We're going to build a crop-survey quadcopter for agronomists and larger farms. They want to map a field for plant health and then fly over to look at a bad patch, without sending anything away. It sells through farm-equipment dealers, about 1,000 a year. It's a premium tool, so how well it surveys comes first, but the dealer needs a margin, so don't spend where the customer gets nothing for it.

It carries two bought sensors, 107 g together. The multispectral camera is 59 x 41 x 28 mm and 72 g, and looks straight down. The sunlight sensor is 47 x 39.6 x 18.5 mm and 35 g, and needs open sky above it. Both connect by micro-USB. The pilot also needs a wide view ahead, and radio contact out to 2 km. I want 25 minutes in the air at 1,850 g ready to fly. The dealers' chargers are for 14.8 V packs, and they keep up if the aircraft draws about 200 W on average. For gusts, give it at least twice its own weight in thrust. Landings on rough ground will reach 5 g.

With the propellers off it has to drop into a transport case with 560 x 500 x 160 mm of room. It'll live in dust and sun and sometimes get caught in light rain, which mustn't reach the electronics. People should be able to spot it at dusk. Changing the pack takes bare hands, in a field, with the aircraft standing on its feet. Dealers do the repairs, so a propeller, a motor or a whole arm must come off with hand tools and go back without soldering. How you make it and who supplies it is up to you.

# The design

## What four rotors must lift

The groups add up to 530 g for the pack, 392 motors, 110 propellers, 270 arms, 284 shells and legs, 241 frame and fasteners, 191 electronics and 107 payload: about 2,125 g. That is over the 1,850 g asked, so I size for the heavier figure.

- Hover: 2.125 × 9.81 / 4 = 5.2 N a rotor.
- Gusts: at least 10.4 N a rotor. I take 12.5 N as the peak.
- Landing at 5 g: 5 × 5.2 = 26 N a foot.

## Twenty-five minutes on 200 W

Ideal hover power is T^1.5 / √(2ρA), so disc area decides the flight time. A 330 mm propeller needs 26 W and a 254 mm one 34 W. I estimate 36 W at the real shaft (0.08 N m at 4,350 rpm) and 13.9 A from the pack with all electronics, or 206 W. Twenty-five minutes then use 86 Wh of the 99 Wh in a 14.8 V, 6,700 mAh pack.

The rotors are spaced to leave room in the case. Motors at x ±177 and y ±228 in pods of 22 mm radius make 500 mm across. From the rear pods to the lens bezel is 449 mm. Front and rear propellers clear each other by 354 − 330 = 24 mm.

| Choice | Taken | Alternative | Why it loses |
|---|---|---|---|
| Propeller | 330 mm | 254 mm | Shaft power rises by 30%, to about 260 W in all: 20 minutes |
| | | 356 mm | Needs 380 mm spacing for the same gap, so a longer frame or arms, for 7% less shaft power |
| Arm | moulded box with two carbon strips | the same box alone | Bounces at about 58 Hz, which a rotor reaches whenever it eases to two thirds of its thrust in the 72 Hz hover |
| Lower plate | flanged channel | flat sheet | About a hundredth of the bending stiffness at its rear window |
| Pack | on top, under a hood | under the frame | Only 43 mm of room under the belly to draw out a 40 mm pack |

## Keeping the arms off the rotors' beat

Strength is easy: 12.5 N on 191 mm of free arm is 2.4 N m, under 10 MPa in the plastic even at the open seam by the pod, and it bears over 100. Stiffness governs. The closed plastic box, about 30 × 13.4 mm with 1.4 mm walls, gives an EI of about 46 N m². Two strips of 15 × 1.5 mm at 135 GPa, 9.6 mm apart at their outer ends, add 139. With 0.15 kg at the tip and a rigid root, the arm then bounces at no more than about 116 Hz.

The real root is a sandwich of two 1.2 mm aluminium sheets on 15 mm spacers. The lower one has flanges 11.5 mm deep, bent down because the arms lie on top of it. On this frame I expect 90 Hz and more, still to be tested.

## One rotor, four times

The propeller screws straight on to the shaft of an outer-rotor motor, 700 rpm/V, so there is no gearing. The clockwise pair has left-hand threads, so drag tightens them.

| | Needed | Available |
|---|---|---|
| Hover torque | 0.08 N m | 0.136 N m at 10 A |
| Peak torque, 12.5 N | 0.08 × 12.5 / 5.2 = 0.19 N m | 0.204 N m at 15 A |
| Peak speed | 4,350 × √(12.5 / 5.2) = 6,750 rpm | 10,360 rpm unloaded |

Two 684 bearings, 14 mm between centres, guide a 4 mm journal. A shim and an E-clip under the lower bearing carry the thrust. At peak the arm itself bends by about 0.16 mm.

## Looking down, up and ahead

The multispectral camera hangs in a sheet stirrup under the frame, with foam behind it. Its lens guard stands 2.7 mm below the belly, so the belly cannot shade it. The sunlight sensor sits on a bridge and shows through the roof. A fixed fisheye camera in the nose gives the view ahead, and the picture is steadied digitally.

Nose camera and autopilot share a cradle on four silicone dampers: 107 g on 4 × 0.5 N/mm bounces at 22 Hz and rocks below 38 Hz, well under the 72 Hz hover. The radio antennas lie in the plastic front legs, below the metal plates.

## Pieces and how they are made

At 1,000 a year moulds pay, provided they stay simple. Most notches and seams where the halves shut on each other lean 3° or more.

| Pieces | Material | Process | What it asks |
|---|---|---|---|
| Hull, hood, cowl, arm caps | ASA, for sun | moulded | walls of 1.4 mm, up to 2.2 mm in the cowl; the hood's side ports drilled |
| Tray, bridge, cradle, lid, vent panel, bezel | PC-ABS | moulded | draft, rounded inside corners |
| Arms and covers | PPS-GF40 | moulded | gated at an end, so fibres run lengthwise |
| Propellers, pod covers | PA6-GF30 | moulded | brass insert in each propeller |
| Legs | PA6 | moulded | a slide |
| Lamp lenses, button cap | PC | moulded | gated at an end |
| Lower plate, camera bracket | 5052-H32 | laser, bent | plate drilled after bending |
| Upper plate | 7075-T6 | routed | flat |
| Motor base; bell | 6061-T6; 7075-T6 | turned, milled | bell's spigot and shaft seat in one holding |
| Magnet rings; shafts | S355; stainless 420 | turned | press seats |
| Heat sink | 6063-T6 | sawn profile | constant section |
| Boards | FR4 | etched, assembled, varnished | |
| Gaskets, pads | foam, EPDM | die-cut | flat |

Bought: wound stators, magnets, bearings, carbon strips, pack, sensors, cameras, computer module, fan, dampers, connectors and fasteners.

## Wires that never need a soldering iron

The four motor controllers share one power board between the frame plates. Three phase wires and a lamp lead run inside each arm, with plugs in the pod and at the board. A loom takes two separate 5 V rails forward, one for flight and one for payload, so a shorted payload lead leaves the flight supply up. The loom and the leads to the multispectral camera and satellite antenna have loops, so they can be plugged with the hull hanging below.

## Building and opening it

1. Build each motor, screw it on its arm, lay the wires, and bond the arm's cover.
2. Clinch the lower plate's hardware, fit the power board and arms, then bolt through the upper plate.
3. Add the multispectral camera, caps, cowl, bridge and tray.
4. Build the autopilot into the hull, screw on the legs, plug the leads and raise the hull.
5. Fit propellers, pack and hood.

Four magnet pairs hold the hood with about 21 N, less 4 N from its gaskets. The net 17 N and the hood's own 1 N or so are below the aircraft's 20.8 N weight, so the hood comes away before the feet lift. At 1,850 g only 1.85 × 9.81 − 17 = 1.1 N is left, and the hood's own weight takes most of that, so the magnets' pull must then be checked again and probably lowered; the model that follows still has the full 21 N pull.

## Against the brief

- **1,850 g:** missed, about 2,125 g estimated.
- **107 g payload, views down and up:** met: 72 + 35 g, on micro-USB; the feet stand over 50° off the camera's axis, and the sunlight sensor's face is at 139.5 mm, the blades at 134.
- **25 minutes:** to be tested; 86 of 99 Wh by estimate.
- **About 200 W:** 206 W estimated, to be tested.
- **14.8 V:** met with a 14.8 V pack.
- **Twice the weight in thrust:** 50 / 20.8 = 2.4 by calculation; to be tested on a thrust stand.
- **5 g landing, 26 N a foot:** to be tested. On rough ground two feet may take it all, 52 N each; legs and screws must first be worked out for that.
- **Case:** met, 500 × 449 mm in 560 × 500, and 141 mm high in 160 even with the propeller hubs on.
- **2 km radio, view ahead, visibility at dusk (four red lamps):** to be tested. The radio is the computer module's own, so its link budget over 2 km comes first.
- **Dust and sun:** to be tested; the motors and the vents in the belly and under the nose grille are open to dust. If it does harm, the vents need a mesh that still passes the cooling air.
- **Light rain:** to be tested. Gaskets seal the roof round the sensor and the button, but the hood's two breather holes and the vent slots under the nose grille stay open; a lid covers the autopilot, the boards are varnished and five drains empty the hull. Should water reach the plugs, the holes and slots need shields.
- **Pack by hand, on its feet:** met with hood, plug and strap; the hood's pull is to be checked again at 1,850 g.
- **Repairs without soldering:** met. A motor needs only its pod cover off. An arm is workshop work, since the hull and the upper plate must come off before it can rise from its 2 mm spigots.
- **Premium cost level:** not costed; the dealer's margin hangs on a costing at 1,000 a year, due before release.
- **Mapping and finding a bad patch, nothing sent away:** not shown; the software isn't in the model and has to be written and tried.

Two weak spots remain. A hard climb takes the rotors to about 112 turns a second, through the arms' own frequencies, so rotors are balanced to 0.4 g mm and propellers to 0.5; how far the arms still shake there is to be measured. Full thrust draws about 4 × 15 × ¾ + 4 = 49 A, or 55 A near empty, from a pack rated 20 A continuous and 60 A peak, so it is for gusts only. Held too long, 49 A can set the pack alight or make it cut out in the air. The autopilot must therefore work out the pack's current from those that the four motor controllers report. Once the burst that the pack's maker allows is over, it must ease climb and speed until the pack gives no more than 20 A. This limit isn't in the model yet, and there is no release without it. The hover takes 13.9 A of that, so long climbs get slower.

## 275 g too heavy

The cure is not in the model that follows, and the lack of it holds up the release.

275 g must come off, first from the motors and the pack: at 1,850 g a rotor's peak need falls to 2 × 1.85 × 9.81 / 4 = 9.1 N, and the hover takes less power. How far both can shrink and still give 25 minutes has to be worked out; arms and shells may have to give the rest, at a cost in stiffness.

design.py (build123d, millimetres) builds the pieces and their assembly, and ends with product, the parts list, where each made piece names the folder of its shop programs. Its other words: bodies: what moves as one, the first standing still; joins: how the copies of a body hold; joints: a tree, each at 0 in the pose drawn; holds_by: the pair that keeps a setting, or hand, or load; cables: drawn only; order: each copy with the way it comes from, and how far; show: about six seconds of the product at work; in_place: wound, tied or threaded where it sits; yearly: how many are made in a year; spec: the ratings, loads, sizes and flows of such a product; drives: what moves each axis; tools: tool points with their payload; balances: it walks, flies, swims or balances. Part 1 of 3:

FILE: design.py
"""Crop-survey quadcopter. The nose points to +x; shells, plates and fittings are drawn where they sit in the aircraft."""
import math
from functools import cache

from build123d import *


# ---- Rotors
ROTOR_X, ROTOR_Y, MOTOR_Z = 177, 228, 94
CORNERS = [(1, 1), (1, -1), (-1, -1), (-1, 1)]  # front left, front right, rear right, rear left
BLADE_ANGLES = [70, 0, 60, 10]
SIDES = (1, -1)

# ---- Mouldings and screw holes
WALL, DRAFT, PLAY, EDGE = 1.4, 1.0, 0.3, 0.3
THIN = 1.2  # the wall of the autopilot's case
CORNER_R, ROOT_R, SEAT_R = 0.7, 0.5, 0.4  # inside radii: between two walls, at the root of a rib or boss, round the seat in a well
SHUT_OFF = 3  # the lean of notches and seams at which a mould's halves shut on each other
M3_CLEAR, M3_HEAD_ROOM = 3.4, 6.6
SMALL_PILOT, SMALL_CLEAR, SMALL_BOSS = 1.75, 2.4, 4.6  # for tapping screws 2.2
LARGE_PILOT, LARGE_CLEAR, LARGE_BOSS = 2.3, 3.2, 5.8  # for tapping screws 2.9
FILLED_MORE = 0.15  # pilot holes in glass-filled plastics are so much wider
PLATE_T, SPACER_H, BOARD_POST_H, CLINCH_D = 1.21, 15, 4, 4.2  # the frame's sheet, its clinched spacers and posts, and their holes

# ---- Hull. A row: x at the belly and at the belt, half-width at the belly and at the belt, underside, corner radius, shift in x for each mm of wall
BELLY, BELT, BELT_W = 43, 92, 56
HULL_ROWS = [(-116, -151, 40, 45, BELLY, 3, 1.25), (-108, -140, 50, BELT_W, BELLY, 3, 0.3), (101, 92, 50, BELT_W, BELLY, 3, 0.8),
             (106, 95, 54, BELT_W, BELLY, 3, 0.8), (140, 140, 54, BELT_W, BELLY, 3, 0)]
NOSE_ROWS = [HULL_ROWS[-1], (152, 153, 52.5, 55, BELLY, 3, -0.1), (164, 167, 48.5, 51.5, BELLY, 3, -0.2), (176, 181, 43, 46, BELLY, 3.5, -0.2),
             (188, 195, 37.5, 40, BELLY, 4.5, -0.2), (200, 209, 31.5, 34, 43.2, 6, -0.2), (212, 223, 25.5, 28, 43.8, 8.5, -0.2),
             (223.5, 238, 20, 22, 45, 11.5, -0.4), (234.8, 252.6, 15, 16.5, 46.6, 13.5, -1.06)]
BROW_X = 222  # the seam falls at 45 degrees from here to the lens
LENS_X, LENS_Z, LENS_TILT, LENS_D, LENS_NOTCH = 241.5, 61.5, 20, 19, 24
BEZEL_D, BEZEL_H, BEZEL_GAP = 30, 3, 0.6
BLISTER_X, BLISTER_L, BLISTER_W, BLISTER_Z, BLISTER_RAMP = 142, 25, 42, 35, 15
RANGER_Y, RANGER_D, RANGER_H, FLOW_Y, FLOW_D, FLOW_H = -7, 16, 12, 11, 10, 11
BELLY_VENT_X, BELLY_VENT, BELLY_VENT_PITCH = -26, (3, 18), (8, 24)
FLOOR_RIB_T, FLOOR_RIB_Z, RIB_DIP_Z, RIB_DIP_Y = 1.1, 60, 50.5, 27
DRAINS, DRAIN_D = [(BLISTER_X + 9.5, 3), *((x, side * y) for x, y in ((128, 25), (176, 30)) for side in SIDES)], 3

# ---- Hood. A row: x at the belt and at the eave, half-width at the belt and at the eave, eave height, crown, corner radius, shift in x for each mm of wall
HOOD_TAIL = (-151, -149, 45, 36, 130.5, 4, 2.5, 1)
HOOD_ROWS = [(-140, -139, BELT_W, 44.5, 130.5, 5, 2.5, 0.3), (-100, -100, BELT_W, 44.5, 133, 4, 2.5, 0), (-55, -55, BELT_W, 44, 135, 3.5, 2.5, 0),
             (-10, -10, BELT_W, 44, 137, 2.5, 2.5, 0), (35, 35, BELT_W, 44, 138, 2, 2.5, 0), (75, 75, BELT_W, 43.5, 138, 2, 3, 0),
             (105, 105, BELT_W, 42.5, 137, 2.2, 6, 0), (132, 132, 55.8, 40, 133, 2.6, 8, -0.1), (160, 160, 53.5, 35.5, 124, 2.8, 3, -0.2)]
HOOD_FRONT, ARCH_FRONT, ARCH_TOP, ARCH_T = 152, 155.5, 129, 2.2  # the arch's back and front at its crown
ARCH_LEAN = math.tan(math.radians(SHUT_OFF))
GRIP_X, GRIP_L, GRIP_Y, GRIP_Z = 58.5, 47, 38, 108
GROOVE_X, GROOVE_L, GROOVE_Y, GROOVE_Z = 0, 4, 47, 104
PORT_X, PORT_Y, PORT_Z, PORT_D, PORT_TILT = 135, 44.5, 123, 4, 20  # breather holes
HOOD_RIB_X, HOOD_RIB_Y, HOOD_RIB_DROP, HOOD_LEAD_IN = (-54, -16, 20), 49.8, 6, 3
HOOD_GATE_X, HOOD_GATE_W = 10, 6
HOOD_MAGNET_Y, HOOD_MAGNET_D, HOOD_MAGNET_H = 34, 6, 1.5  # the four pairs hold 21 N less the gasket's 4: under the aircraft's weight

# ---- Cowl and vent panel. A rib: y, then three points (x, z) of its back and three of its underside
DECK_TOP = BELT + 1.6
RIBS = [(0, [(154, 127.5), (186, 114), (218, 93)], [(154, 119.5), (183, 108), (208, BELT)]),
        (21, [(154, 126.5), (183, 112.5), (210, 93)], [(154, 118.5), (180, 106.5), (199, BELT)]),
        (39, [(154, 119), (175, 110.5), (191, 93)], [(154, 108), (169, 102.5), (179, BELT)])]
RIB_T = 3.8
SILL, PIP, PIP_D, EDGE_SLOT = (2.2, 1.2), (196.5, 34), 4, [(199.5, 38.2), (210, 33.8)]  # on the deck: a sill between the ribs' feet, a pip and a slot at each side
GRILLE_EDGE = [(178, 42), (189, 35), (204, 21), (212, 0)]
BROW_TOP, BROW_R = 77.2, 11
COWL_SCREW, COWL_EAR = (161, 46), (155, 170, 101)  # an ear: from and to in x, and its top
COWL_SCREWS = [(COWL_SCREW[0], side * COWL_SCREW[1]) for side in SIDES]
DOME_ROWS = [(153, 36.5, 29), (168, 35.5, 23.5), (182, 31, 17), (194, 22.5, 10), (202, 13, 5)]  # x, half-width, height
VENT_SLOTS, VENT_SLOT = [(x, y * 10.5) for x in (160, 167, 174, 181, 188) for y in SIDES], (3, 13)

# ---- Arms: s runs from the motor axis towards the body, heights are measured from the motor's seat
ARM_SWEEP, ARM_L, POD_R, POD_BLEND = 21, 228, 22, 14
ROOT_TOP = -8
ARM_TIP, ARM_ROOT = (24, 13, 0, -13), (165, 18.5, ROOT_TOP, ROOT_TOP - SPACER_H + PLATE_T)  # s, half-width, top, underside
COVER_H, SEAT_T = 4.5, 2.5
POD_COVER_S, POD_SCREWS, POD_WELL = 27, [(0, side * 15.5) for side in SIDES], 2.1
LAP_H, LAP_T, BOND_LINE, ARM_RIB_S = 2.5, 1.1, 0.1, (29, 67, 105, 143, 181)
NECK_RIB_S, NECK_RIB_Y = (13, 42), 8.8
SPAR_W, SPAR_T, SPAR_S, SPAR_BEND, SPAR_PLAY = 15, 1.5, (54.5, 224.5), 500, 0.2  # carbon strips, which run on between the bolts
SPAR_SKIN = {1: 1.2, -1: 0.9}  # what is left of the wall over the upper spar and under the lower one
BOLT_Y = 11.5
ARM_BOLTS = [(-s, side * BOLT_Y) for s in (202, 220) for side in SIDES]
ARM_SPIGOTS, SPIGOT_H, ROOT_SCREW = [(-200, 0), (-222, 0)], 2, (-211, BOLT_Y)  # they place the arm on the lower plate and hold it until it is bolted
CAP_S, CAP_L, CAP_OUT, CAP_TOP = 181, 50, 66, 96
CAP_MAGNET_Z = CAP_TOP - HOOD_MAGNET_H
CAP_SEAT = CAP_TOP - 3.4  # the top of the arm's post for the cap
LAMP_W, LAMP_H = 11, 5
LED_R, LED_D, LED_Z, LENS_STEM = 18.2, 3, -6.2, 0.8
WIRE_SLOT_S, WIRE_PITCH, WIRE_LIFT, BULLET_S, BULLET = 13.2, 3.6, 3.4, 19, (3, 14)
LAMP_PLUG_X, LAMP_PLUG = 5, (9, 4.3, 3.2)
ARM_GATE, COVER_GATE = (ARM_ROOT[3] + COVER_H + 1.5, ARM_ROOT[3]), (ARM_ROOT[3] + WALL + 0.5, ARM_ROOT[2])

# ---- Legs: origin at the middle of the head's outer top edge
LEG_PLACES = [(124, 54), (-71, 50)]
LEG_H, LEG_SPLAY, LEG_WALL, PAD_T = 41.4, 15, 2.0, 1.5
LEG_OUTLINE = [(18.5, 0), (17.5, -9), (15.5, -9.2), (10, -LEG_H)]
LEG_DEPTH, FOOT_DEPTH, LEG_FLANGE = 11, 6.5, (26.5, 28, 2.6)
FOOT_PAD, FOOT_PAD_R = (2 * LEG_OUTLINE[-1][0] - 1, FOOT_DEPTH - 0.5), 1.5
LEG_SCREWS, LEG_SPIGOT_Y, LEG_SPIGOT_D = [(side * 9.5, -17) for side in SIDES], -7, 6
GUSSET_X, GUSSET_T, GUSSET_H, LEG_RIB_Z = 5, 1.5, 18, -25
ANTENNA_W, ANTENNA_L, ANTENNA_T, ANTENNA_MID, FEED_Z = 16, 33, 0.8, 19, -7
COAX_HOLE = 3.5  # it passes a U.FL plug

# ---- Motor: heights from its seat on the arm
BASE_D, BASE_T, BASE_PILOT, TUBE_D, TUBE_TOP = 34, 4, 1, 12, 17
BASE_HOLES = [(r * math.cos(math.radians(a)), r * math.sin(math.radians(a))) for r, a in ((9.5, 45), (12.5, 135), (9.5, 225), (12.5, 315))]  # M3 on 19 x 25
SCALLOP_R, SCALLOP_D = 14.5, 9.6
BEARING_D, BEARING_W, BEARING_RACE, BASE_BORE = 9, 4, 5.6, 7.8  # 684
BEARING_SEAT = BEARING_D + 0.02  # with room for retaining compound
STATOR_D, STATOR_Z, STATOR_H, SLOTS, TOOTH_W = 36, 9, 7, 12, 3.2  # a tooth carries a magnet's flux without saturating
BELL_D, BELL_Z, BELL_TOP, BELL_WEB, BELL_RIM, BELL_SPIGOT, BELL_HUB_D, BELL_CHAMFER = 43, 6, 23, 1.8, 20.5, 16.6, 12, 1.4
RING_BORE, SPIGOT_WALL, RING_PRESS, PRESS = 41, 1.6, 0.08, 0.03
YOKE_BORE, YOKE_TOP, YOKE_RAMP = 40, BELL_SPIGOT - 0.2, 1.2  # the ring is thicker behind the magnets, whose flux it carries
BELL_VENTS, BELL_VENT_R, BELL_VENT_D = 6, 15, 7
POLES, MAGNET_T, MAGNET_H, MAGNET_ARC = 14, 1.5, 8, 20
COMB_D, COMB_Z, COMB_NOTCH = YOKE_BORE - 0.2, BELL_SPIGOT - 1.5, 7.1  # the spigot ends in a comb that spaces the magnets
SHAFT_D, SHAFT_END, SHAFT_TOP, THREAD_D, RELIEF_D, RELIEF_TOP = 4, -3.6, 34, 6, 4.6, 25
THREAD_PITCH, THREAD_LEAD_IN = 1, 0.7
JOURNAL_D = SHAFT_D - 0.01  # it slides through the bearings by hand, so that no force passes their balls
SHOULDER_D, COLLAR_D, COLLAR_Z, SEAT_D, SEAT_Z = 5.4, 8.5, 17.6, 6.5, 18.6
SHIM_T, CLIP_D, CLIP_T, CLIP_GROOVE = 0.5, 3.2, 0.6, 0.7  # DIN 6799 3.2; the shim is picked to leave 0.05 to 0.1 of end float

# ---- Propeller, 13 x 4.5 inch. A station: radius, chord, thickness, height of the chord's middle
HUB_D, HUB_H, HUB_TOP, HUB_WAIST, HUB_WALL, HUB_BOSS = 24.5, 18, 24, 11.5, 1.9, 13
HUB_TIP, HUB_BLEND = 7, 6
INSERT_AF, INSERT_H, THREAD_MINOR = 8, 12, 4.9
PROP_PITCH, ROOT_PITCH_ANGLE, CAMBER = 114, 27, 0.04
BLADE = [(9, 15, 4, HUB_WAIST), (22, 21, 3.3, 11), (36, 29, 2.8, 10.2), (52, 33, 2.5, 10.6), (72, 31.5, 2.2, 12), (96, 27, 1.9, 13.3),
         (120, 22, 1.6, 14.2), (142, 17, 1.4, 14.8), (157, 12, 1.2, 15.2), (165, 6.5, 1.1, 15.4)]

# ---- Centre frame
PLATE_L, PLATE_W = 248, 96
LOWER_TOP, UPPER_Z = MOTOR_Z + ARM_ROOT[3], MOTOR_Z + ARM_ROOT[2]
LOWER_Z, UPPER_TOP = LOWER_TOP - PLATE_T, UPPER_Z + PLATE_T
SPACER_Y = 41
SPACERS = [(x, side * SPACER_Y) for x in (74, 34, -34, -74) for side in SIDES]
WELLS, FOOT_T = SPACERS[0:2] + SPACERS[4:6], 1.8
WINDOW_X, WINDOW, LOWER_WINDOW, PLUG_WINDOW = 52, (52, 70), (45, 52), (22, 11)
MIDDLE_WINDOW_X, MIDDLE_WINDOW = -4, (32, 52)  # the tray's front rib rests on the bar ahead of it
TAIL_WINDOW_X, TAIL_WINDOW = -97, (22, 24)  # between the rear arms' roots
LOWER_W, FLANGE_R, FLANGE = 100, 1.5, [(85, 11.5), (114, 6.5)]  # the lower plate's flanges: x and depth, where their taper begins and where they end
FLANGE_Y = LOWER_W / 2 - PLATE_T - FLANGE_R  # where the bend begins
RISER_X, RISER_D, GROMMET_BORE, GROMMET_D, GROMMET_LIP = 94, 12, 9, 14, 1.5
TIE_X, TIE_Y, TIE_SPAN, TIE_W, TIE_T, LOOM_D = 68, -33.5, 6, 2.5, 1, 3.2

# ---- Boards
VOLTS, MOTOR_AMPS = 14.8, 15
LOOM = [*["PAYLOAD"] * 3, *["+5V"] * 2, *["GND"] * 4, "PRESSED", "SCL", "SDA", "KILL"]
BOARD_T, BOARD_R, BOARD_HEAD, M3_BOARD_HEAD = 1.6, 2, 5.5, 7.5
BOARD_Z = LOWER_Z + BOARD_POST_H
BOARD_TOP = BOARD_Z + BOARD_T
POWER_SIZE, POWER_WING = (126, 74), (52, 88)
POWER_HOLES = [(sx * x, sy * y) for x, y in ((58, 32), (20, 39.5)) for sx, sy in CORNERS]
POWER_SOCKET, POWER_LOOM, POWER_BUTTON = (0, 37), (0, -37), (57, 0)
ESC_X, ESC_Y, ESC_PINS_X, ESC_LAMP = 31, 14, 19, (23, 11.3)  # the power board's four motor controllers, and in each the motor's and the lamp's socket
XT60, XT60_PITCH, XT60_HOLE, XT60_KEY = (15.6, 8.2, 16), 7.2, 4.5, 2.4
MR30, MR30_PITCH, MR30_HOLE, MR30_KEY = (11.5, 5.2, 9), 3.5, 1.9, 1.5
MR30_BACK, MR30_NOSE, MR30_GRIP, MR30_PEGS, MR30_PEG_D = 4.2, 6, 7, [(ESC_PINS_X + 10, side * 6.5) for side in SIDES], 1
ESC_PHASES = [(ESC_PINS_X, n * MR30_PITCH) for n in (-1, 0, 1)]
GH_MATED, SH_MATED = 7.3, 6.3  # heights of upright JST plugs
BRACKET_SCREWS = [(WINDOW_X, side * SPACER_Y) for side in SIDES]

# ---- Battery, payload and bridge
BATTERY, BATTERY_X, STRAP_W, STRAP_T = (145, 50, 40), -54, 20, 1.2
TRAY_Z, TRAY_T, TRAY_WALL_H, TRAY_EAR = UPPER_TOP + 2.3, 1.5, 9, 14
TRAY_WINDOW, TRAY_WINDOW_PITCH, TRAY_RIB_X = (50, 40), 81, 68
BATTERY_Z = TRAY_Z + TRAY_T
SURVEY, SURVEY_X, SURVEY_Z, SURVEY_LENS = (41, 59, 28), WINDOW_X, 46.3, (32, 50, 6)
BRACKET_T, BRACKET_R, BRACKET_EAR, FOAM_T = 0.91, 1.0, 20, 4  # the foam is squeezed by a third
SUN, SUN_X, SUN_Z, SUN_DIFFUSER, SUN_PAD = (47, 39.6, 18.5), 57, 121, (28, 24, 2.5), (40, 25, 1.5)
BRIDGE_TOP = SUN_Z - SUN_PAD[2]
BRIDGE_SPAN, BRIDGE_W, BRIDGE_T, BRIDGE_LEG, BRIDGE_SKIRT = (26, 144), 49, 1.3, 83, 10
BRIDGE_ARCH = (54, 14, 19)  # in each side, between the feet: x, half-width, height
BUTTON_X, BUTTON_D, BUTTON_TOP, BUTTON_TRAVEL, SUN_LEAD_Y = 97, 9, 139.4, 1.5, 13
SUN_WINDOW, SUN_WINDOW_R = tuple(side + 1.5 for side in SUN_DIFFUSER[:2]), 4
GASKET_T, GASKET_W, GASKET_SQUEEZE, GASKET_PLAY, GASKET_LIP = 2, 3, 0.3, 0.2, (1.2, 0.6)  # the lip round a gasket's seat: width and height
WINDOW_GASKET, WINDOW_GASKET_R = tuple(side + 2 * GASKET_W for side in SUN_WINDOW), SUN_WINDOW_R + GASKET_W
BUTTON_GASKET, BUTTON_LEAD_IN = (7, 13.5), 1  # bore and outside
WINDOW_SEAT, BUTTON_SEAT = SUN_Z + SUN[2] - SUN_DIFFUSER[2] + GASKET_T * (1 - GASKET_SQUEEZE), BUTTON_TOP - BUTTON_TRAVEL
GNSS_X, GNSS_SIZE, GNSS_HOLES, GNSS_Z = 126, (30, 40), [(0, 16.5), (0, -16.5)], BRIDGE_TOP + 1.5

# ---- Autopilot
PILOT_X, PILOT_SIZE, PILOT_Z = 160, (74, 52), 57
PILOT_TOP = PILOT_Z + BOARD_T
PILOT_HOLES = [(x, side * y) for x, y in ((-26, 23), (33.5, 19)) for side in SIDES]
PLUG_ROW = -33.7  # the sockets along the rear edge face aft, three over the board and four under it
PILOT_PLUGS = {"loom": (PLUG_ROW, -12.9), "payload": (PLUG_ROW, 4.8), "gnss": (PLUG_ROW, 16.9), "service": (PLUG_ROW, -17), "ranger": (PLUG_ROW, 1), "flow": (PLUG_ROW, 19),
               "left": (-18, 23), "right": (-18, -23), "radio": (-7, -23), "fan": (PLUG_ROW, 10), "camera": (33.4, 0)}
# Raspberry Pi Compute Module 4: outline, holes, and the two 100-pin plugs, which stack 1.5 high
MODULE_X, MODULE, MODULE_PITCH, MODULE_STACK, MODULE_PLUGS = 1.5, (55, 40, 1.2), (48, 33), 1.5, [(2.5, -16.96), (2.5, 16.96)]
MODULE_SOCKET = (22.6, 2.9, 1.2)  # Hirose DF40
MODULE_HOLES = [(sx * MODULE_PITCH[0] / 2, sy * MODULE_PITCH[1] / 2) for sx, sy in CORNERS]
MODULE_CLEAR, MODULE_SPACER_D, MODULE_SPACER_HOLE, CHIP, CHIP_H, THERMAL_T = 2.7, 5.1, 3.7, 15, 2.4, 1
MODULE_TOP = PILOT_TOP + MODULE_STACK + MODULE[2]
SINK_L, SINK_W, SINK_BASE, SINK_H, SINK_FINS, SINK_FIN, SINK_PITCH, SINK_POST_H = 56, 41, 1.8, 10.8, 7, 1, 4, 5
SINK_Z = MODULE_TOP + SINK_POST_H - SINK_BASE  # it squeezes the thermal pad by a fifth
CASE_SIZE, CASE_R, CASE_Z, CASE_RIM, CASE_TONGUE, CASE_TOP = (79, 57), 6, 49.5, 62, 1.5, 78
CASE_LAP, CASE_GATE_W, LID_REAR, LID_GATE_W = THIN + 0.2, 48, 127, 28
LID_SCREWS = [(166, side * 33.8) for side in SIDES]
FAN_X, FAN, FAN_H, FAN_BORE, FAN_PITCH, FAN_Z, BAFFLE_TOP = 142, 25, 7, 23.5, 20, CASE_TOP + 4.5, 95
FAN_LEAD, FAN_LEAD_HOLE, PLUG_NOTCH = (132, 18.5), 5.5, 14
FAN_HOLES = [(sx * FAN_PITCH / 2, sy * FAN_PITCH / 2) for sx, sy in CORNERS]
DAMPERS, DAMPER_D, DAMPER_H = [(x, side * y) for x, y in ((147, 35.5), (207, 16)) for side in SIDES], 9, 8
DAMPER_NECK, DAMPER_BUTTON, DAMPER_POST = 5, 7, 11
DAMPER_Z = CASE_RIM - WALL - DAMPER_H
CAMERA_SCREWS, CAMERA_FOOT = [(205.5, side * 6) for side in SIDES], 1.8

LOW = (Align.CENTER, Align.CENTER, Align.MIN)
FLIP = Rot(180, 0, 0)
LENS = Plane((LENS_X, 0, LENS_Z), x_dir=(0, 1, 0), z_dir=(math.cos(math.radians(LENS_TILT)), 0, -math.sin(math.radians(LENS_TILT))))
ARMS = [Location((sx * ROTOR_X, sy * ROTOR_Y, MOTOR_Z), (0, 0, sy * (90 - sx * ARM_SWEEP))) for sx, sy in CORNERS]
CAP_X, CAP_Y, _ = (ARMS[0] * Pos(-CAP_S, 0)).position
CAPS = [Location((sx * CAP_X, 0, 0), (0, 0, 90 - 90 * sy)) for sx, sy in CORNERS]
LEGS = [Location((x, side * y, BELLY), (0, 0, 90 - 90 * side)) for x, y in LEG_PLACES for side in SIDES]
ESCS = [Location((sx * ESC_X, sy * ESC_Y, BOARD_Z), (0, 0, 90 - 90 * sx)) for sx, sy in CORNERS]
PILOT, MODULE_AT = Pos(PILOT_X, 0, PILOT_Z), Pos(PILOT_X + MODULE_X, 0)
PORTS = [Plane((PORT_X, side * PORT_Y, PORT_Z), z_dir=Vector(0, side, 0).rotate(Axis.X, side * PORT_TILT)) for side in SIDES]


def tan(degrees):
    return math.tan(math.radians(degrees))


def plan(frames, points):
    """x and y of the points of each frame."""
    return [tuple((frame * Pos(*point)).position)[:2] for frame in frames for point in points]


def both(half):
    """A closed outline from its half at +y."""
    return [*half, *((x, -y) for x, y in reversed(half) if y)]


def peg(d, tip, root, draft=DRAFT):
    """A boss or core pin along z: d across at its tip, wider towards its root."""
    way = math.copysign(1, root - tip)
    return Solid.make_cone(d / 2, d / 2 + abs(root - tip) * tan(draft), abs(root - tip), Plane((0, 0, tip), x_dir=(1, 0, 0), z_dir=(0, 0, way)))


def pad(length, width, tip, root, r=0, draft=DRAFT):
    """A rib, pad or pocket along z: length x width at its tip, wider towards its root."""
    with BuildPart() as part:
        for z, more in ((tip, 0), (root, abs(root - tip) * tan(draft))):
            with BuildSketch(Plane.XY.offset(z)):
                RectangleRounded(length + 2 * more, width + 2 * more, r + more) if r else Rectangle(length + 2 * more, width + 2 * more)
        loft(ruled=True)
    return part.part


def bar(start, end, width, tip, root, draft=DRAFT):
    """A rib or slot along z, from one point to another."""
    run = Vector(end) - Vector(start)
    return pad(run.length, width, tip, root, draft=draft).moved(Location(Vector(start) + run / 2, math.degrees(math.atan2(run.Y, run.X))))


def across(points, width=600):
    """An outline in x and z, drawn through along y."""
    with BuildPart() as part:
        with BuildSketch(Plane.XZ):
            Polygon(*points, align=None)
        extrude(amount=width / 2, both=True)
    return part.part


def turned(points):
    """An outline (radius, z) turned about z."""
    with BuildPart() as part:
        with BuildSketch(Plane.XZ):
            Polygon(*points, align=None)
        revolve(axis=Axis.Z)
    return part.part


def drill(places, d, low, high):
    """Straight holes along z in the piece that is being built."""
    with Locations(*((x, y, low) for x, y in places)):
        Cylinder(d / 2, high - low, align=LOW, mode=Mode.SUBTRACT)


def core(places, d, bottom, mouth):
    """Blind holes with draft, d across half-way down, in the piece that is being built."""
    put(peg(d - abs(mouth - bottom) * tan(0.6), bottom, mouth, 0.6), places, Mode.SUBTRACT)


def put(shape, places, mode=Mode.ADD):
    """A feature at each of the places, in the piece that is being built."""
    add([shape.moved(place if isinstance(place, Location) else Pos(*place)) for place in places], mode=mode)


def creases(part, hollow=True):
    """The sharp edges of a part: its inside corners, or its outside ones."""
    seen, found = {}, ShapeList()
    for face in part.faces():
        for edge in face.edges():
            normal = face.normal_at(edge @ 0.5)
            other = seen.setdefault(edge, normal)
            if normal.get_angle(other) > 35 and (other.cross(normal).dot(edge % 0.5) > 0) == hollow:
                found.append(edge)
    return found


def level(edges, *heights):
    """Those of the edges that lie flat at one of these heights."""
    return edges.filter_by(lambda edge: any(all(abs((edge @ k).Z - z) < 0.01 for k in (0, 0.5, 1)) for z in heights))


def upright(edges):
    """Those of the edges that run up a wall."""
    return edges.filter_by(lambda edge: abs((edge % 0.5).Z) > 0.9)


def tub(length, width, floor, rim, r, inset, draft=DRAFT):
    """The skin of a thin box, length x width at its floor, whose edge is rounded; or the room that lies inset inside it."""
    way = math.copysign(inset, rim - floor)
    with BuildPart() as form:
        add(pad(length - 2 * inset, width - 2 * inset, floor + way, rim + way, r - inset, draft))
        fillet(level(form.edges(), floor + way), CORNER_R + THIN - inset)
    return form.part


# ================================================================ Shells
def trough(row, inset, over):
    """A cross-section of the hull."""
    x_low, x_high, w_low, w_high, floor, r, shift = row
    corners = []
    for z in (BELT + over, floor + inset):
        k = (z - BELLY) / (BELT - BELLY)
        corners.append((x_low + k * (x_high - x_low) + shift * inset, w_low + k * (w_high - w_low) - inset, z))
    face = Face(Wire.make_polygon([*corners, *((x, -y, z) for x, y, z in reversed(corners))]))
    return face.fillet_2d(r - inset, face.vertices().sort_by(Axis.Z)[:2])


def vault(row, inset, base):
    """A cross-section of the hood."""
    x_low, x_high, w_low, w_high, eave, crown, r, shift = row

    def point(side, z):
        k = (z - BELT) / (eave - BELT)
        return Vector(x_low + k * (x_high - x_low) + shift * inset, side * (w_low + k * (w_high - w_low) - 1.04 * inset), z)

    edge = eave - inset
    face = Face(Wire([Edge.make_line(point(1, base), point(1, edge)), Edge.make_three_point_arc(point(1, edge), point(0, edge + crown), point(-1, edge)),
                      Edge.make_line(point(-1, edge), point(-1, base)), Edge.make_line(point(-1, base), point(1, base))]))
    return face.fillet_2d(r - inset, face.vertices().sort_by(Axis.Z)[2:])


def above_seam(lift=0):
    """All that lies over the hull's rim."""
    return across([(-300, BELT + lift), (BROW_X, BELT + lift), (BROW_X + 40, BELT - 40 + lift), (400, BELT - 40 + lift), (400, 300), (-300, 300)])


def cheek_row(k):
    """A row on the step out to the cheek, from 0 to 1; the step is rounded at both its corners."""
    shares = (k, k, (1 - math.cos(math.pi * k)) / 2, 0, 0, 0, 0)
    return [rear + share * (front - rear) for rear, front, share in zip(*HULL_ROWS[2:4], shares)]


@cache
def hull_form(inset=0):
    """The hull's skin, or the room that lies inset inside it."""
    with BuildPart() as form:
        for rows, ruled in ((HULL_ROWS[:3], True), ([cheek_row(k / 8) for k in range(9)], False), (HULL_ROWS[3:], True), (NOSE_ROWS, False)):
            loft([trough(row, inset, 1 + inset) for row in rows], ruled=ruled)
        rise = BELLY + 1 - BLISTER_Z
        for z, ramp, flare in ((BLISTER_Z + inset, 0, 0), (BLISTER_Z + inset + rise, BLISTER_RAMP, 1)):
            with BuildSketch(Plane.XY.offset(z)), Locations((BLISTER_X + ramp / 2 + inset / 3, 0)):
                RectangleRounded(BLISTER_L + ramp + 2 * flare - 4 * inset / 3, BLISTER_W + 2 * flare - 2 * inset, 5 - inset)
        loft(ruled=True)
    return form.part


@cache
def hull_notches():
    """The rim's notches for the arms, their caps and the lens."""
    with BuildPart() as notches:
        put(pad(34, 2 * (ARM_ROOT[1] + PLAY), ARM_ROOT[3] - PLAY, 10, draft=SHUT_OFF), [arm * Pos(-CAP_S - 7, 0) for arm in ARMS])
        put(pad(CAP_L + 2 * PLAY, 26, UPPER_Z - PLAY, BELT + 12, draft=SHUT_OFF), [cap * Pos(0, BELT_W) for cap in CAPS])
        with BuildSketch(LENS.offset(-4)):
            Circle(LENS_NOTCH / 2)
            Trapezoid(LENS_NOTCH + 2 * 26 * tan(SHUT_OFF), 26, 90 + SHUT_OFF, align=(Align.CENTER, Align.MIN))
        extrude(amount=9)
    return notches.part


def floor_rib(start, end):
    """A rib on the hull's floor, from one point to another."""
    return bar(start, end, FLOOR_RIB_T, FLOOR_RIB_Z, BELLY + 0.8, 0.5)


def make_hull():
    with BuildPart() as ribs:  # they tie each leg's bosses to the wall, to a well and to the other side
        for leg, well in zip(LEGS, WELLS):
            near, far = sorted(plan([leg], LEG_SCREWS), key=lambda boss: math.dist(boss, well))
            wall = math.copysign(BELT_W, well[1])
            add([floor_rib(*ends) for ends in (((near[0], 0), (near[0], wall)), (far, (far[0], wall)), (far, near), (near, well), (well, (well[0], wall)))])
        add(hull_form(WALL / 2), mode=Mode.INTERSECT)
        put(pad(60, 2 * RIB_DIP_Y, RIB_DIP_Z, BELT, draft=20), [(LEG_PLACES[0][0], 0)], Mode.SUBTRACT)  # room for the autopilot's plugs
    with BuildPart() as room:
        add(hull_form(WALL))
        fillet(level(creases(room.part, hollow=False), BELLY + WALL, BLISTER_Z + WALL), CORNER_R)
    with BuildPart() as hull:
        add(hull_form())
        fillet(level(creases(hull.part), BELLY), CORNER_R)
        add([room.part, above_seam(), hull_notches()], mode=Mode.SUBTRACT)
        bare = hull.edges()
        add(ribs.part)
        # wells for the frame screws, bosses for the legs and posts for the autopilot's dampers
        for boss, places in ((peg(M3_HEAD_ROOM + 2 * WALL, LOWER_Z, BELLY + 0.8, 0.7), WELLS), (peg(LARGE_BOSS, FLOOR_RIB_Z + 0.5, BELLY + 0.8, 0.6), plan(LEGS, LEG_SCREWS))):
            put(boss, [Location((x, y, 0), math.copysign(90, y)) for x, y in places])
        put(peg(DAMPER_POST, DAMPER_Z, BELLY + 1), DAMPERS)
        fillet(upright(creases(hull.part) - bare).filter_by(lambda edge: abs(edge.center().Y) < BELT_W - 7), CORNER_R)
        fillet((creases(hull.part) - bare).filter_by_position(Axis.Z, BELLY, BELLY + 3), ROOT_R)
        put(peg(M3_HEAD_ROOM, LOWER_Z - FOOT_T, BELLY - 1, 0.7), WELLS, Mode.SUBTRACT)
        put(peg(DAMPER_POST - 2 * WALL, DAMPER_Z - WALL, BELLY - 1), DAMPERS, Mode.SUBTRACT)
        fillet(level(creases(hull.part), LOWER_Z - FOOT_T, DAMPER_Z - WALL), SEAT_R)
        drill(WELLS, M3_CLEAR, BELLY, LOWER_Z)
        core(plan(LEGS, LEG_SCREWS), LARGE_PILOT, FLOOR_RIB_Z + 0.5, BELLY)
        drill(plan(LEGS, [(0, LEG_SPIGOT_Y)]), LEG_SPIGOT_D + 0.2, BELLY - 1, BELLY + 3)
        drill(DAMPERS, DAMPER_NECK, BELLY, DAMPER_Z)
        # openings for the downward sensors, the cooling air and rain water
        drill(DRAINS, DRAIN_D, BLISTER_Z - 1, BELLY + 2)
        drill([(BLISTER_X, RANGER_Y)], RANGER_D + 2, BLISTER_Z - 1, BLISTER_Z + 3)
        drill([(BLISTER_X, FLOW_Y)], FLOW_D, BLISTER_Z - 1, BLISTER_Z + 3)
        with BuildSketch(Plane.XY.offset(BELLY - 1)):
            with Locations((SURVEY_X, 0)):
                RectangleRounded(SURVEY_LENS[0] + 3, SURVEY_LENS[1] + 3, 5)
            with Locations((BELLY_VENT_X, 0)), GridLocations(*BELLY_VENT_PITCH, 8, 2):
                SlotOverall(BELLY_VENT[1], BELLY_VENT[0], rotation=90)
        extrude(amount=4, mode=Mode.SUBTRACT)
    return hull.part


@cache
def hood_form(inset=0):
    """The hood's skin, or the room that lies inset inside it; it runs on past the hood's rim and front edge."""
    with BuildPart() as form:
        loft([vault(row, inset, BELT - 1 - inset) for row in HOOD_ROWS])
        loft([vault(row, inset, BELT - 1 - inset) for row in (HOOD_TAIL, HOOD_ROWS[0])], ruled=True)
    return form.part


@cache
def hood_dents(more=0):
    """The finger recesses and the side grooves."""
    with BuildPart() as dents:
        for x, length, y, z, r in ((GRIP_X, GRIP_L, GRIP_Y, GRIP_Z, 1.5), (GROOVE_X, GROOVE_L, GROOVE_Y, GROOVE_Z, 1)):
            put(pad(length + 2 * more, 30 + 2 * more, z - more, 150, r + more), [(x, side * (y + 15)) for side in SIDES])
        fillet(level(dents.edges(), GRIP_Z - more, GROOVE_Z - more), CORNER_R + more)
    return dents.part


def arch_edge(way, z):
    """The point (x, z) of the arch's back (-1) or front (1); both lean out towards its feet."""
    return (ARCH_FRONT if way > 0 else HOOD_FRONT) + way * (ARCH_TOP - z) * ARCH_LEAN, z


def hood_edges():
    """What lies beyond the hood's rim, its front edge and its notches for the arm caps."""
    with BuildPart() as edges:
        add(across([(-300, BELT), arch_edge(-1, BELT), arch_edge(-1, 145), (300, 145), (300, 0), (-300, 0)]).moved(Pos(X=-PLAY)))
        put(pad(CAP_L + 2 * PLAY, 20, CAP_TOP + PLAY, BELT - 1, draft=SHUT_OFF), [cap * Pos(0, BELT_W) for cap in CAPS])
    return edges.part


@cache
def make_hood(ports=True):
    posts, ribs = plan(CAPS, [(0, HOOD_MAGNET_Y)]), [Location((x, 0, 0), (0, 0, 90 - 90 * side)) for x in HOOD_RIB_X for side in SIDES]
    edge = BELT_W - WALL - 2 * PLAY
    with BuildPart() as lead_in:  # a rib's end, which slides down the hull's rim and centres the hood
        for z, thick, inner, outer in ((BELT + 0.5, 0.96, 0, 0), (BELT - 1, 0.92, 0.03, -0.03), (BELT - HOOD_RIB_DROP, 0.82, 0.1, -HOOD_LEAD_IN)):
            with BuildSketch(Plane.XY.offset(z)), Locations((0, HOOD_RIB_Y + 0.05 + inner)):
                Rectangle(thick, edge + outer - HOOD_RIB_Y - inner, align=(Align.CENTER, Align.MIN))
        loft(ruled=True)
    with BuildPart() as fittings:
        # posts for the magnets, and ribs that locate the hood in the hull
        put(peg(HOOD_MAGNET_D + 2.6, CAP_TOP, 145, 0.5), posts)
        put(pad(1, 5, BELT, 125, draft=0.5), [rib * Pos(0, HOOD_RIB_Y + 2.5) for rib in ribs])
        add(hood_form(WALL / 2), mode=Mode.INTERSECT)
        put(lead_in.part, ribs)
    with BuildPart() as room:
        add(hood_form(WALL))
        add(hood_dents(WALL), mode=Mode.SUBTRACT)
        corners = creases(room.part, hollow=False).filter_by_position(Axis.Z, BELT, 145).filter_by_position(Axis.X, -300, HOOD_FRONT)
        fillet(corners.filter_by(lambda edge: abs(edge.center().X - HOOD_ROWS[0][0]) > 5), CORNER_R)  # the tail's obtuse corners need none
    with BuildPart() as hood:
        add(hood_form())
        add([hood_dents(), room.part, hood_edges()], mode=Mode.SUBTRACT)
        bare = hood.edges()
        add(fittings.part)
        fillet((creases(hood.part) - bare).filter_by_position(Axis.Z, CAP_TOP, 145), ROOT_R)
        put(pad(HOOD_GATE_W + 1, 1, BELT + 1.1, BELT), [(HOOD_GATE_X, 0.5 - BELT_W)])  # an upright flat on the leaning rim, where the gate is cut off flush
        with BuildPart(mode=Mode.SUBTRACT):
            put(peg(4.8, 145, CAP_TOP, 0.5), posts)
            add(hood_form(WALL - 0.2), mode=Mode.INTERSECT)
        drill(posts, HOOD_MAGNET_D + 0.1, CAP_TOP, CAP_TOP + HOOD_MAGNET_H)
        # flat seats for the two gaskets, each inside a lip
        for more, low, high, mode in ((GASKET_PLAY + GASKET_LIP[0], -GASKET_LIP[1], WALL / 2, Mode.ADD), (GASKET_PLAY, 0, -WALL, Mode.SUBTRACT)):
            put(pad(*(side + 2 * more for side in WINDOW_GASKET), low, high, WINDOW_GASKET_R + more), [(SUN_X, 0, WINDOW_SEAT)], mode)
            put(peg(BUTTON_GASKET[1] + 2 * more, low, high), [(BUTTON_X, 0, BUTTON_SEAT)], mode)
        # windows for the sunlight sensor and the button
        put(pad(*SUN_WINDOW, 130, 145, SUN_WINDOW_R, 0.1), [(SUN_X, 0)], Mode.SUBTRACT)
        drill([(BUTTON_X, 0)], BUTTON_D + 1.2, 130, 145)
        if ports:
            with Locations(*PORTS):
                Cylinder(PORT_D / 2, 8, mode=Mode.SUBTRACT)
    return hood.part


def make_window_gasket():
    """Soft closed-cell EPDM, stuck under the roof; it presses on the sunlight sensor round its diffuser."""
    with BuildPart() as gasket:
        with BuildSketch():
            RectangleRounded(*WINDOW_GASKET, WINDOW_GASKET_R)
            RectangleRounded(*SUN_WINDOW, SUN_WINDOW_R, mode=Mode.SUBTRACT)
        extrude(amount=GASKET_T)
    return gasket.part


def make_button_gasket():
    """The same foam; the button's cap squeezes it by a quarter of its width and slides in it with under 1 N."""
    with BuildPart() as gasket:
        with BuildSketch():
            Circle(BUTTON_GASKET[1] / 2)
            Circle(BUTTON_GASKET[0] / 2, mode=Mode.SUBTRACT)
        extrude(amount=GASKET_T)
    return gasket.part


@cache
def brow_form(inset=0):
    """The nose's top facet, from the deck down to the lens."""
    rear = Plane.YZ.offset(BROW_X)
    rise = (BROW_TOP - LENS_Z) / LENS.y_dir.Z
    with BuildPart() as form:
        for plane, w, top, r in ((rear, 28.4, DECK_TOP, 1.6 + inset / 2), (LENS, 15.8, rise, BROW_R)):
            with BuildSketch(plane) as section:
                with Locations((0, top - 1.2 * inset)):
                    Trapezoid(2 * (w - 1.1 * inset) + 0.6, 17, 89, align=(Align.CENTER, Align.MAX))
                fillet(section.vertices().group_by(Axis.Y)[-1], r - inset)
        loft(ruled=True)
    return form.part


def grille_opening(low, high):
    with BuildPart() as opening:
        with BuildSketch(Plane.XY.offset(low)):
            Polygon(*both([(HOOD_FRONT - 5, GRILLE_EDGE[0][1]), *GRILLE_EDGE]), align=None)
        extrude(amount=high - low, dir=(0, 0, 1))
    return opening.part


def under_arc(points, lift=0):
    """All between an arc (x, z) and the level under the deck, drawn through along y."""
    start, middle, end = ((x, z + lift) for x, z in points)
    with BuildPart() as part:
        with BuildSketch(Plane.XZ):
            with BuildLine():
                ThreePointArc(start, middle, end)
                Polyline(end, (end[0], BELT - 2), (start[0] + 0.6, BELT - 2), start)
            make_face()
        extrude(amount=BELT_W, both=True)
    return part.part


def deck_outline():
    """The hull's belt line round the nose."""
    line = [(row[1], row[3]) for row in NOSE_ROWS[:-1]]
    with BuildSketch() as outline:
        with BuildLine():
            Spline(*line)
            Spline(*((x, -y) for x, y in line))
            for x, y in (line[0], line[-1]):
                Line((x, y), (x, -y))
        make_face()
    return outline.sketch


def arch_slab():
    return across([arch_edge(-1, BELT), arch_edge(1, BELT), arch_edge(1, 145), arch_edge(-1, 145)])


def make_cowl():
    with BuildPart() as arch:
        add(hood_form())
        add(arch_slab(), mode=Mode.INTERSECT)
        add(hood_form(ARCH_T), mode=Mode.SUBTRACT)
    with BuildPart() as brow:
        add(brow_form())
        add(above_seam(), mode=Mode.INTERSECT)
        with BuildPart(mode=Mode.SUBTRACT):
            add(brow_form(WALL))
            add(across([(LENS_X + 1.3, 60), (LENS_X + 0.8, 90), (270, 90), (270, 60)]), mode=Mode.SUBTRACT)
        with BuildSketch(LENS.offset(1)):
            Circle(LENS_NOTCH / 2)
        extrude(amount=-9, mode=Mode.SUBTRACT)
    with BuildPart() as cowl:
        extrude(deck_outline().moved(Pos(Z=BELT)), DECK_TOP - BELT, dir=(0, 0, 1))
        add(across([(HOOD_FRONT, 0), (BROW_X, 0), (BROW_X, 150), (HOOD_FRONT, 150)]), mode=Mode.INTERSECT)
        foot = arch_edge(1, BELT)[0] + PLAY
        add([grille_opening(BELT - 1, DECK_TOP + 1), hood_form(ARCH_T) & across([(0, 0), (foot, 0), (foot, 150), (0, 150)])], mode=Mode.SUBTRACT)
        add([arch.part, brow.part])
        for y, back, underside in RIBS:
            with BuildPart():
                put(pad(100, RIB_T - 1, 130, BELT, draft=0.75), [(190, side * y) for side in SIDES[:2 if y else 1]])
                add(under_arc(back), mode=Mode.INTERSECT)
                add(under_arc(underside), mode=Mode.SUBTRACT)
        feet = [(back[-1][0] - SILL[0], y) for y, back, _ in RIBS[:2]]
        for side in SIDES:
            sill, slot = ([(x, side * y) for x, y in ends] for ends in (feet, EDGE_SLOT))
            add(bar(*sill, SILL[0], DECK_TOP + SILL[1], DECK_TOP - 0.5))
            add(bar(*slot, 3, DECK_TOP - 0.7, DECK_TOP + 1), mode=Mode.SUBTRACT)
            put(peg(PIP_D / 2, DECK_TOP + PIP_D / 2, DECK_TOP - 0.5, 25), [(PIP[0], side * PIP[1])])
        # corner ears, with the screw bosses behind them
        ear = pad(COWL_EAR[1] - COWL_EAR[0], 1.5, COWL_EAR[2], BELT + 0.5)
        put(ear, [Location((sum(COWL_EAR[:2]) / 2, side * 51.3, 0), (0, 0, -side * 14)) for side in SIDES])
        put(peg(LARGE_BOSS, UPPER_TOP + WALL, BELT + 0.5), COWL_SCREWS)
        put(peg(LARGE_BOSS, COWL_EAR[2] - 3, BELT + 0.5), COWL_SCREWS)
        core(COWL_SCREWS, LARGE_PILOT, COWL_EAR[2] - 4.3, UPPER_TOP)
    return cowl.part


@cache
def dome_form(inset=0):
    """The vent panel's dome, or the room that lies inset inside it."""
    rows = [(x - inset * (0.4 + 0.15 * k), w - inset, h - inset) for k, (x, w, h) in enumerate(DOME_ROWS)]
    with BuildPart() as form:
        for x, w, h in rows:
            with BuildSketch(Plane.YZ.offset(x)):
                with BuildLine():
                    EllipticalCenterArc((0, UPPER_TOP - 1), w, h + 1, start_angle=0, arc_size=180)
                    Line((-w, UPPER_TOP - 1), (w, UPPER_TOP - 1))
                make_face()
        loft()
    return form.part


def behind_dome():
    """All that lies behind the vent panel's rear edge, which leans forward under the arch."""
    return across([*((DOME_ROWS[0][0] + rise * ARCH_LEAN, UPPER_TOP + rise) for rise in (-5, 40)), (0, UPPER_TOP + 40), (0, UPPER_TOP - 5)])


def make_vent_panel():
    x, y = COWL_SCREW
    with BuildPart() as panel:
        with BuildSketch(Plane.XY.offset(UPPER_TOP)):
            Polygon(*both([(DOME_ROWS[0][0], y + 4), (x + 3, y + 4), (181, 43), (209, 30), (213, 20)]), align=None)
        extrude(amount=WALL, dir=(0, 0, 1))
        add(dome_form())
        fillet(level(creases(panel.part), UPPER_TOP + WALL), CORNER_R)
        add([dome_form(WALL), behind_dome()], mode=Mode.SUBTRACT)
        split(bisect_by=Plane.XY.offset(UPPER_TOP))
        with BuildSketch(Plane.XY.offset(UPPER_TOP)), Locations(*VENT_SLOTS):
            SlotOverall(VENT_SLOT[1], VENT_SLOT[0], rotation=90)
        extrude(amount=40, mode=Mode.SUBTRACT)
        drill(COWL_SCREWS, LARGE_CLEAR, UPPER_TOP, UPPER_TOP + WALL)
    return panel.part


def make_lens_bezel():
    bore, r = LENS_D / 2 + 0.05, BEZEL_D / 2
    with BuildPart() as bezel:
        add(turned([(bore + 0.06, -3), (bore + 1.3, -3), (bore + 1.4, 0), (r, 0), (r - 0.1, BEZEL_H - 0.6), (r - 0.7, BEZEL_H), (r - 2, BEZEL_H),
                    (r - 2.6, BEZEL_H - 1), (bore + 0.5, BEZEL_H - 1.4), (bore, BEZEL_H - 1.9)]))
    return bezel.part


def cap_form(inset=0):
    """The cap's skin, or the room that lies inset inside it; the battery tray passes between the rear pair with 1 a side."""
    length = CAP_OUT - HOOD_MAGNET_Y + 5.5
    return pad(CAP_L - 0.7 - 2 * inset, length - 2 * inset, CAP_TOP - inset, UPPER_Z - inset, 3 - inset, 2).moved(Pos(0, CAP_OUT - 0.35 - length / 2))


def cap_relief():
    """The cap's skirt is cut away over the upper plate."""
    return pad(2 * CAP_L, 40, CAP_TOP - WALL - 1.5, UPPER_Z - 2, draft=3).moved(Pos(0, PLATE_W / 2 - 19.8))


def make_arm_cap():
    with BuildPart() as cap:
        add(cap_form())
        fillet(cap.edges().group_by(Axis.Z)[-1], 1)
        add([cap_form(WALL), cap_relief()], mode=Mode.SUBTRACT)
        put(peg(7.4, CAP_SEAT - 1, CAP_TOP - 1), [(0, CAP_Y)])  # a well that nests on the arm's post
        drill([(0, CAP_Y)], 4.7, CAP_SEAT + WALL, CAP_TOP)
        drill([(0, CAP_Y)], SMALL_BOSS + 0.2, CAP_SEAT - 1, CAP_SEAT)
        drill([(0, CAP_Y)], SMALL_CLEAR, CAP_SEAT, CAP_TOP)
        put(peg(HOOD_MAGNET_D + 2.6, CAP_MAGNET_Z - 1.2, CAP_TOP - 1), [(0, HOOD_MAGNET_Y)])
        core([(0, HOOD_MAGNET_Y)], HOOD_MAGNET_D + 0.15, CAP_MAGNET_Z, CAP_TOP)
    return cap.part


# ================================================================ Arms and legs
def arm_level(s, column):
    """The arm's half-width (1), top (2) or underside (3) at s."""
    k = min(max((s - ARM_TIP[0]) / (ARM_ROOT[0] - ARM_TIP[0]), 0), 1)
    return ARM_TIP[column] + k * (ARM_ROOT[column] - ARM_TIP[column])


def arm_beyond(column, lift, way):
    """All that lies above (1) or below (-1) the arm's top (2) or underside (3), raised by lift."""
    line = [(-s, arm_level(s, column) + lift) for s in (-100, ARM_TIP[0], ARM_ROOT[0], 350)]
    return across([*line, (-350, way * 100), (100, way * 100)], 300)


def arm_outline(inset):
    with BuildSketch() as outline:
        Polygon(*both([(0, ARM_TIP[1] - 1 - inset), (-ARM_ROOT[0], ARM_ROOT[1] - inset), (inset - ARM_L, ARM_ROOT[1] - inset)]), align=None)
        Circle(POD_R - inset)
        fillet(outline.vertices().filter_by(lambda v: -POD_R < v.X < -1), POD_BLEND + inset)
        fillet(outline.vertices().filter_by(lambda v: v.X < inset + 0.1 - ARM_L), 4.5 - inset)
        fillet(outline.vertices().filter_by(lambda v: abs(v.X + ARM_ROOT[0]) < 0.1), 100 - inset)
    return outline.sketch


@cache
def arm_form(way, inset=0):
    """The skin of the arm (1) or of its cover (-1), or the room that lies inset inside it; it runs on past the seam."""
    seam, column = (ARM_TIP[3] + ARM_ROOT[3]) / 2 + COVER_H, 2 if way > 0 else 3
    with BuildPart() as form:
        for rise in (-16, 16):
            with BuildSketch(Plane.XY.offset(seam + way * rise)):
                add(arm_outline(inset + rise * tan(DRAFT)))
        loft(ruled=True)
        add(arm_beyond(column, -way * inset, way), mode=Mode.SUBTRACT)
        crown = [face for face in form.faces() if face.normal_at().Z * way > 0.9]
        rim = [edge for face in crown for edge in face.edges() if sum(edge in other.edges() for other in crown) == 1]
        fillet(rim, (1.2 if way > 0 else 3.6) - inset * (0.4 if way > 0 else 1))
    return form.part


def wire_gate(tip, root):
    """The notch by which the wires leave the arm's root."""
    return pad(8, 11, tip, root, draft=3).moved(Pos(-ARM_L, 0))

def pod_side(more, lean):
    """All that lies on the motor's side of the seam between the two covers; lean gives the seam's face its draft."""
    s, z = POD_COVER_S + more, arm_level(POD_COVER_S, 3)
    return across([*((-s - lean * rise * tan(DRAFT), z + rise) for rise in (-40, 40)), (100, z + 40), (100, z - 40)], 200)


POD_SEAM = ARM_TIP[3] + COVER_H


def spar_form(way, play=0):
    """The strip under the arm's roof (1) or on its cover's floor (-1), or with play its seat; it bends where the arm levels out."""
    line = [(-s, arm_level(s, 2 if way > 0 else 3) - way * SPAR_SKIN[way]) for s in (SPAR_S[0] - play, ARM_ROOT[0], SPAR_S[1] + play)]
    with BuildPart() as form:
        with BuildSketch(Plane.XZ) as side:
            Polygon(*line, *((x, z - way * SPAR_T) for x, z in reversed(line)), align=None)
            fillet(side.vertices().filter_by(lambda v: abs(v.X + ARM_ROOT[0]) < 0.1), SPAR_BEND)
        extrude(amount=SPAR_W / 2 + play, both=True)
    return form.part


def make_upper_spar():
    return spar_form(1)


def make_lower_spar():
    return spar_form(-1)


def make_arm():
    """On the flanged frame the arms flap at 90 Hz and more and sway at over 100, against 72 turns a second in the hover; the frame's twist lies under 40 Hz."""
    with BuildPart() as ribs:
        put(pad(0.9, 50, -20, 0, draft=0.5), [(-s, 0) for s in ARM_RIB_S])
        add(arm_beyond(3, COVER_H + LAP_H + 0.5, -1), mode=Mode.SUBTRACT)
        put(pad(SPAR_S[1] - SPAR_S[0], SPAR_W + 2 * SPAR_PLAY + 0.2, 1, -21), [(-sum(SPAR_S) / 2, 0)], Mode.SUBTRACT)  # their ends guide the spar in
        put(pad(NECK_RIB_S[1] - NECK_RIB_S[0], 1.2, POD_SEAM - 0.6, 0, draft=0.5), [(-sum(NECK_RIB_S) / 2, side * NECK_RIB_Y) for side in SIDES])
        add(arm_form(1, WALL / 2), mode=Mode.INTERSECT)
    with BuildPart() as arm:
        add(arm_form(1))
        add([arm_form(1, WALL), arm_beyond(3, COVER_H, -1), wire_gate(*ARM_GATE)], mode=Mode.SUBTRACT)
        add([ribs.part, peg(BASE_D - 1, -SEAT_T, -1)])
        put(peg(SMALL_BOSS, POD_SEAM - 0.8, -1), POD_SCREWS)
        put(peg(6.2, ARM_ROOT[3] + COVER_H, ARM_ROOT[2] - 0.8), ARM_BOLTS)
        put(peg(LARGE_BOSS, ARM_ROOT[3] + COVER_H, ARM_ROOT[2] - 0.8), [ROOT_SCREW])
        put(peg(SMALL_BOSS, CAP_SEAT - MOTOR_Z, ROOT_TOP - 0.5), [(-CAP_S, 0)])  # the cap's post stands outside, clear of the spar
        fillet(creases(arm.part).filter_by(lambda edge: edge.length > 1.5 and edge.center().X > 2 - ARM_L), SEAT_R)
        add(spar_form(1, SPAR_PLAY), mode=Mode.SUBTRACT)
        core(POD_SCREWS, SMALL_PILOT + FILLED_MORE, -WALL, POD_SEAM - 0.8)
        drill(ARM_BOLTS, M3_CLEAR, ARM_ROOT[3], 0)
        put(peg(M3_CLEAR - 0.2, ROOT_TOP - 0.5, ROOT_TOP + 0.5, 45), ARM_BOLTS, Mode.SUBTRACT)
        core([(-CAP_S, 0)], SMALL_PILOT + FILLED_MORE, ROOT_TOP + 0.3, CAP_SEAT - MOTOR_Z)
        drill([ROOT_SCREW], LARGE_PILOT + FILLED_MORE, ARM_ROOT[3], 0)
        # motor seat: pilot, screws, wire slot, lamp
        put(pad(5.6, LED_D + 2.2, LED_Z + 1, -1, 1), [(LED_R + 0.3, 0)])
        drill([(0, 0)], TUBE_D + 0.2, -SEAT_T, 0)
        drill(BASE_HOLES, M3_CLEAR, -SEAT_T, 0)
        drill([(LED_R, 0)], LED_D + 0.1, LED_Z, 0)
        with BuildSketch(), Locations((-WIRE_SLOT_S, 0)):
            SlotCenterToCenter(2 * WIRE_PITCH, BULLET[0] + 0.6, rotation=90)
        extrude(amount=-SEAT_T, mode=Mode.SUBTRACT)
    return arm.part


def make_arm_cover():
    """Bonded into the arm by its lap once the wires are laid, it closes the arm's section into a box."""
    with BuildPart() as lap:
        add(arm_form(1, WALL + BOND_LINE))
        add([arm_beyond(3, COVER_H + LAP_H, 1), arm_beyond(3, COVER_H - 0.5, -1)], mode=Mode.SUBTRACT)
    room = arm_form(-1, WALL + BOND_LINE + LAP_T).moved(Pos(Z=-BOND_LINE - LAP_T))
    with BuildPart() as cover:
        add(arm_form(-1))
        add(arm_beyond(3, COVER_H, 1), mode=Mode.SUBTRACT)
        add(lap.part)
        add([room, wire_gate(*COVER_GATE), pod_side(PLAY / 2, 1), spar_form(-1, SPAR_PLAY)], mode=Mode.SUBTRACT)
        put(peg(6.2, ARM_ROOT[3] + COVER_H, ARM_ROOT[3] + 0.8), [*ARM_BOLTS, ROOT_SCREW])
        drill(ARM_BOLTS, M3_CLEAR, ARM_ROOT[3], 0)
        drill([ROOT_SCREW], LARGE_CLEAR, ARM_ROOT[3], 0)
        r = CLINCH_D / 2 - 0.1
        put(turned([(0, 0.5), (r, 0.5), (r - 0.03, 0.6 - SPIGOT_H), (r - 0.6, -SPIGOT_H), (0, -SPIGOT_H)]), [(x, y, ARM_ROOT[3]) for x, y in ARM_SPIGOTS])
    return cover.part


def make_pod_cover():
    """The hatch over the motor's screws and plugs."""
    low = ARM_TIP[3]
    with BuildPart() as cover:
        add(arm_form(-1))
        add([arm_form(-1, WALL), arm_beyond(3, COVER_H, 1)], mode=Mode.SUBTRACT)
        add(pod_side(-PLAY / 2, -1), mode=Mode.INTERSECT)
        put(peg(7.4, POD_SEAM, low + 0.8), POD_SCREWS)  # wells that nest on the arm's bosses
        drill(POD_SCREWS, 4.7, low - 1, low + POD_WELL)
        drill(POD_SCREWS, SMALL_BOSS + 0.2, POD_SEAM - 0.8, POD_SEAM)
        drill(POD_SCREWS, SMALL_CLEAR, low, POD_SEAM)
    return cover.part


def leg_back(depth):
    """The y of the leg's open back, so far under its head."""
    return depth * (tan(LEG_SPLAY) + (LEG_DEPTH - FOOT_DEPTH) / LEG_H) - LEG_DEPTH


def leg_behind(top, bottom):
    """All that lies inboard of a slanted plane, given by its depth under the leg's outer face at the head and at the foot."""
    foot = LEG_H * tan(LEG_SPLAY) - bottom
    line = [(-top + k * (foot + top), -k * LEG_H) for k in (-1, 2)]
    with BuildPart() as part:
        with BuildSketch(Plane.YZ):
            Polygon(*line, (-100, line[1][1]), (-100, line[0][1]), align=None)
        extrude(amount=100, both=True)
    return part.part


@cache
def leg_form(inset=0):
    with BuildPart() as form:
        for y in (-LEG_DEPTH - 2, LEG_DEPTH):
            draft = (y - LEG_H * tan(LEG_SPLAY) + FOOT_DEPTH) * tan(DRAFT)
            half = [(w - inset - draft, z + inset + draft) for w, z in LEG_OUTLINE]
            half[0] = (half[0][0], -(inset * LEG_FLANGE[2] / LEG_WALL + 0.3 + draft) if inset else 0)
            with BuildSketch(Plane.XZ.offset(-y)):
                Polygon(*half, *((-w, z) for w, z in reversed(half)), align=None)
        loft(ruled=True)
        add(leg_behind(1.2 * inset, 1.2 * inset), mode=Mode.INTERSECT)
    return form.part


LEG_FACE = Plane((0, ANTENNA_MID * tan(LEG_SPLAY), -ANTENNA_MID), x_dir=(1, 0, 0), z_dir=(0, 1, tan(LEG_SPLAY)))
LEG_SEAT = LEG_FLANGE[2] - 0.05
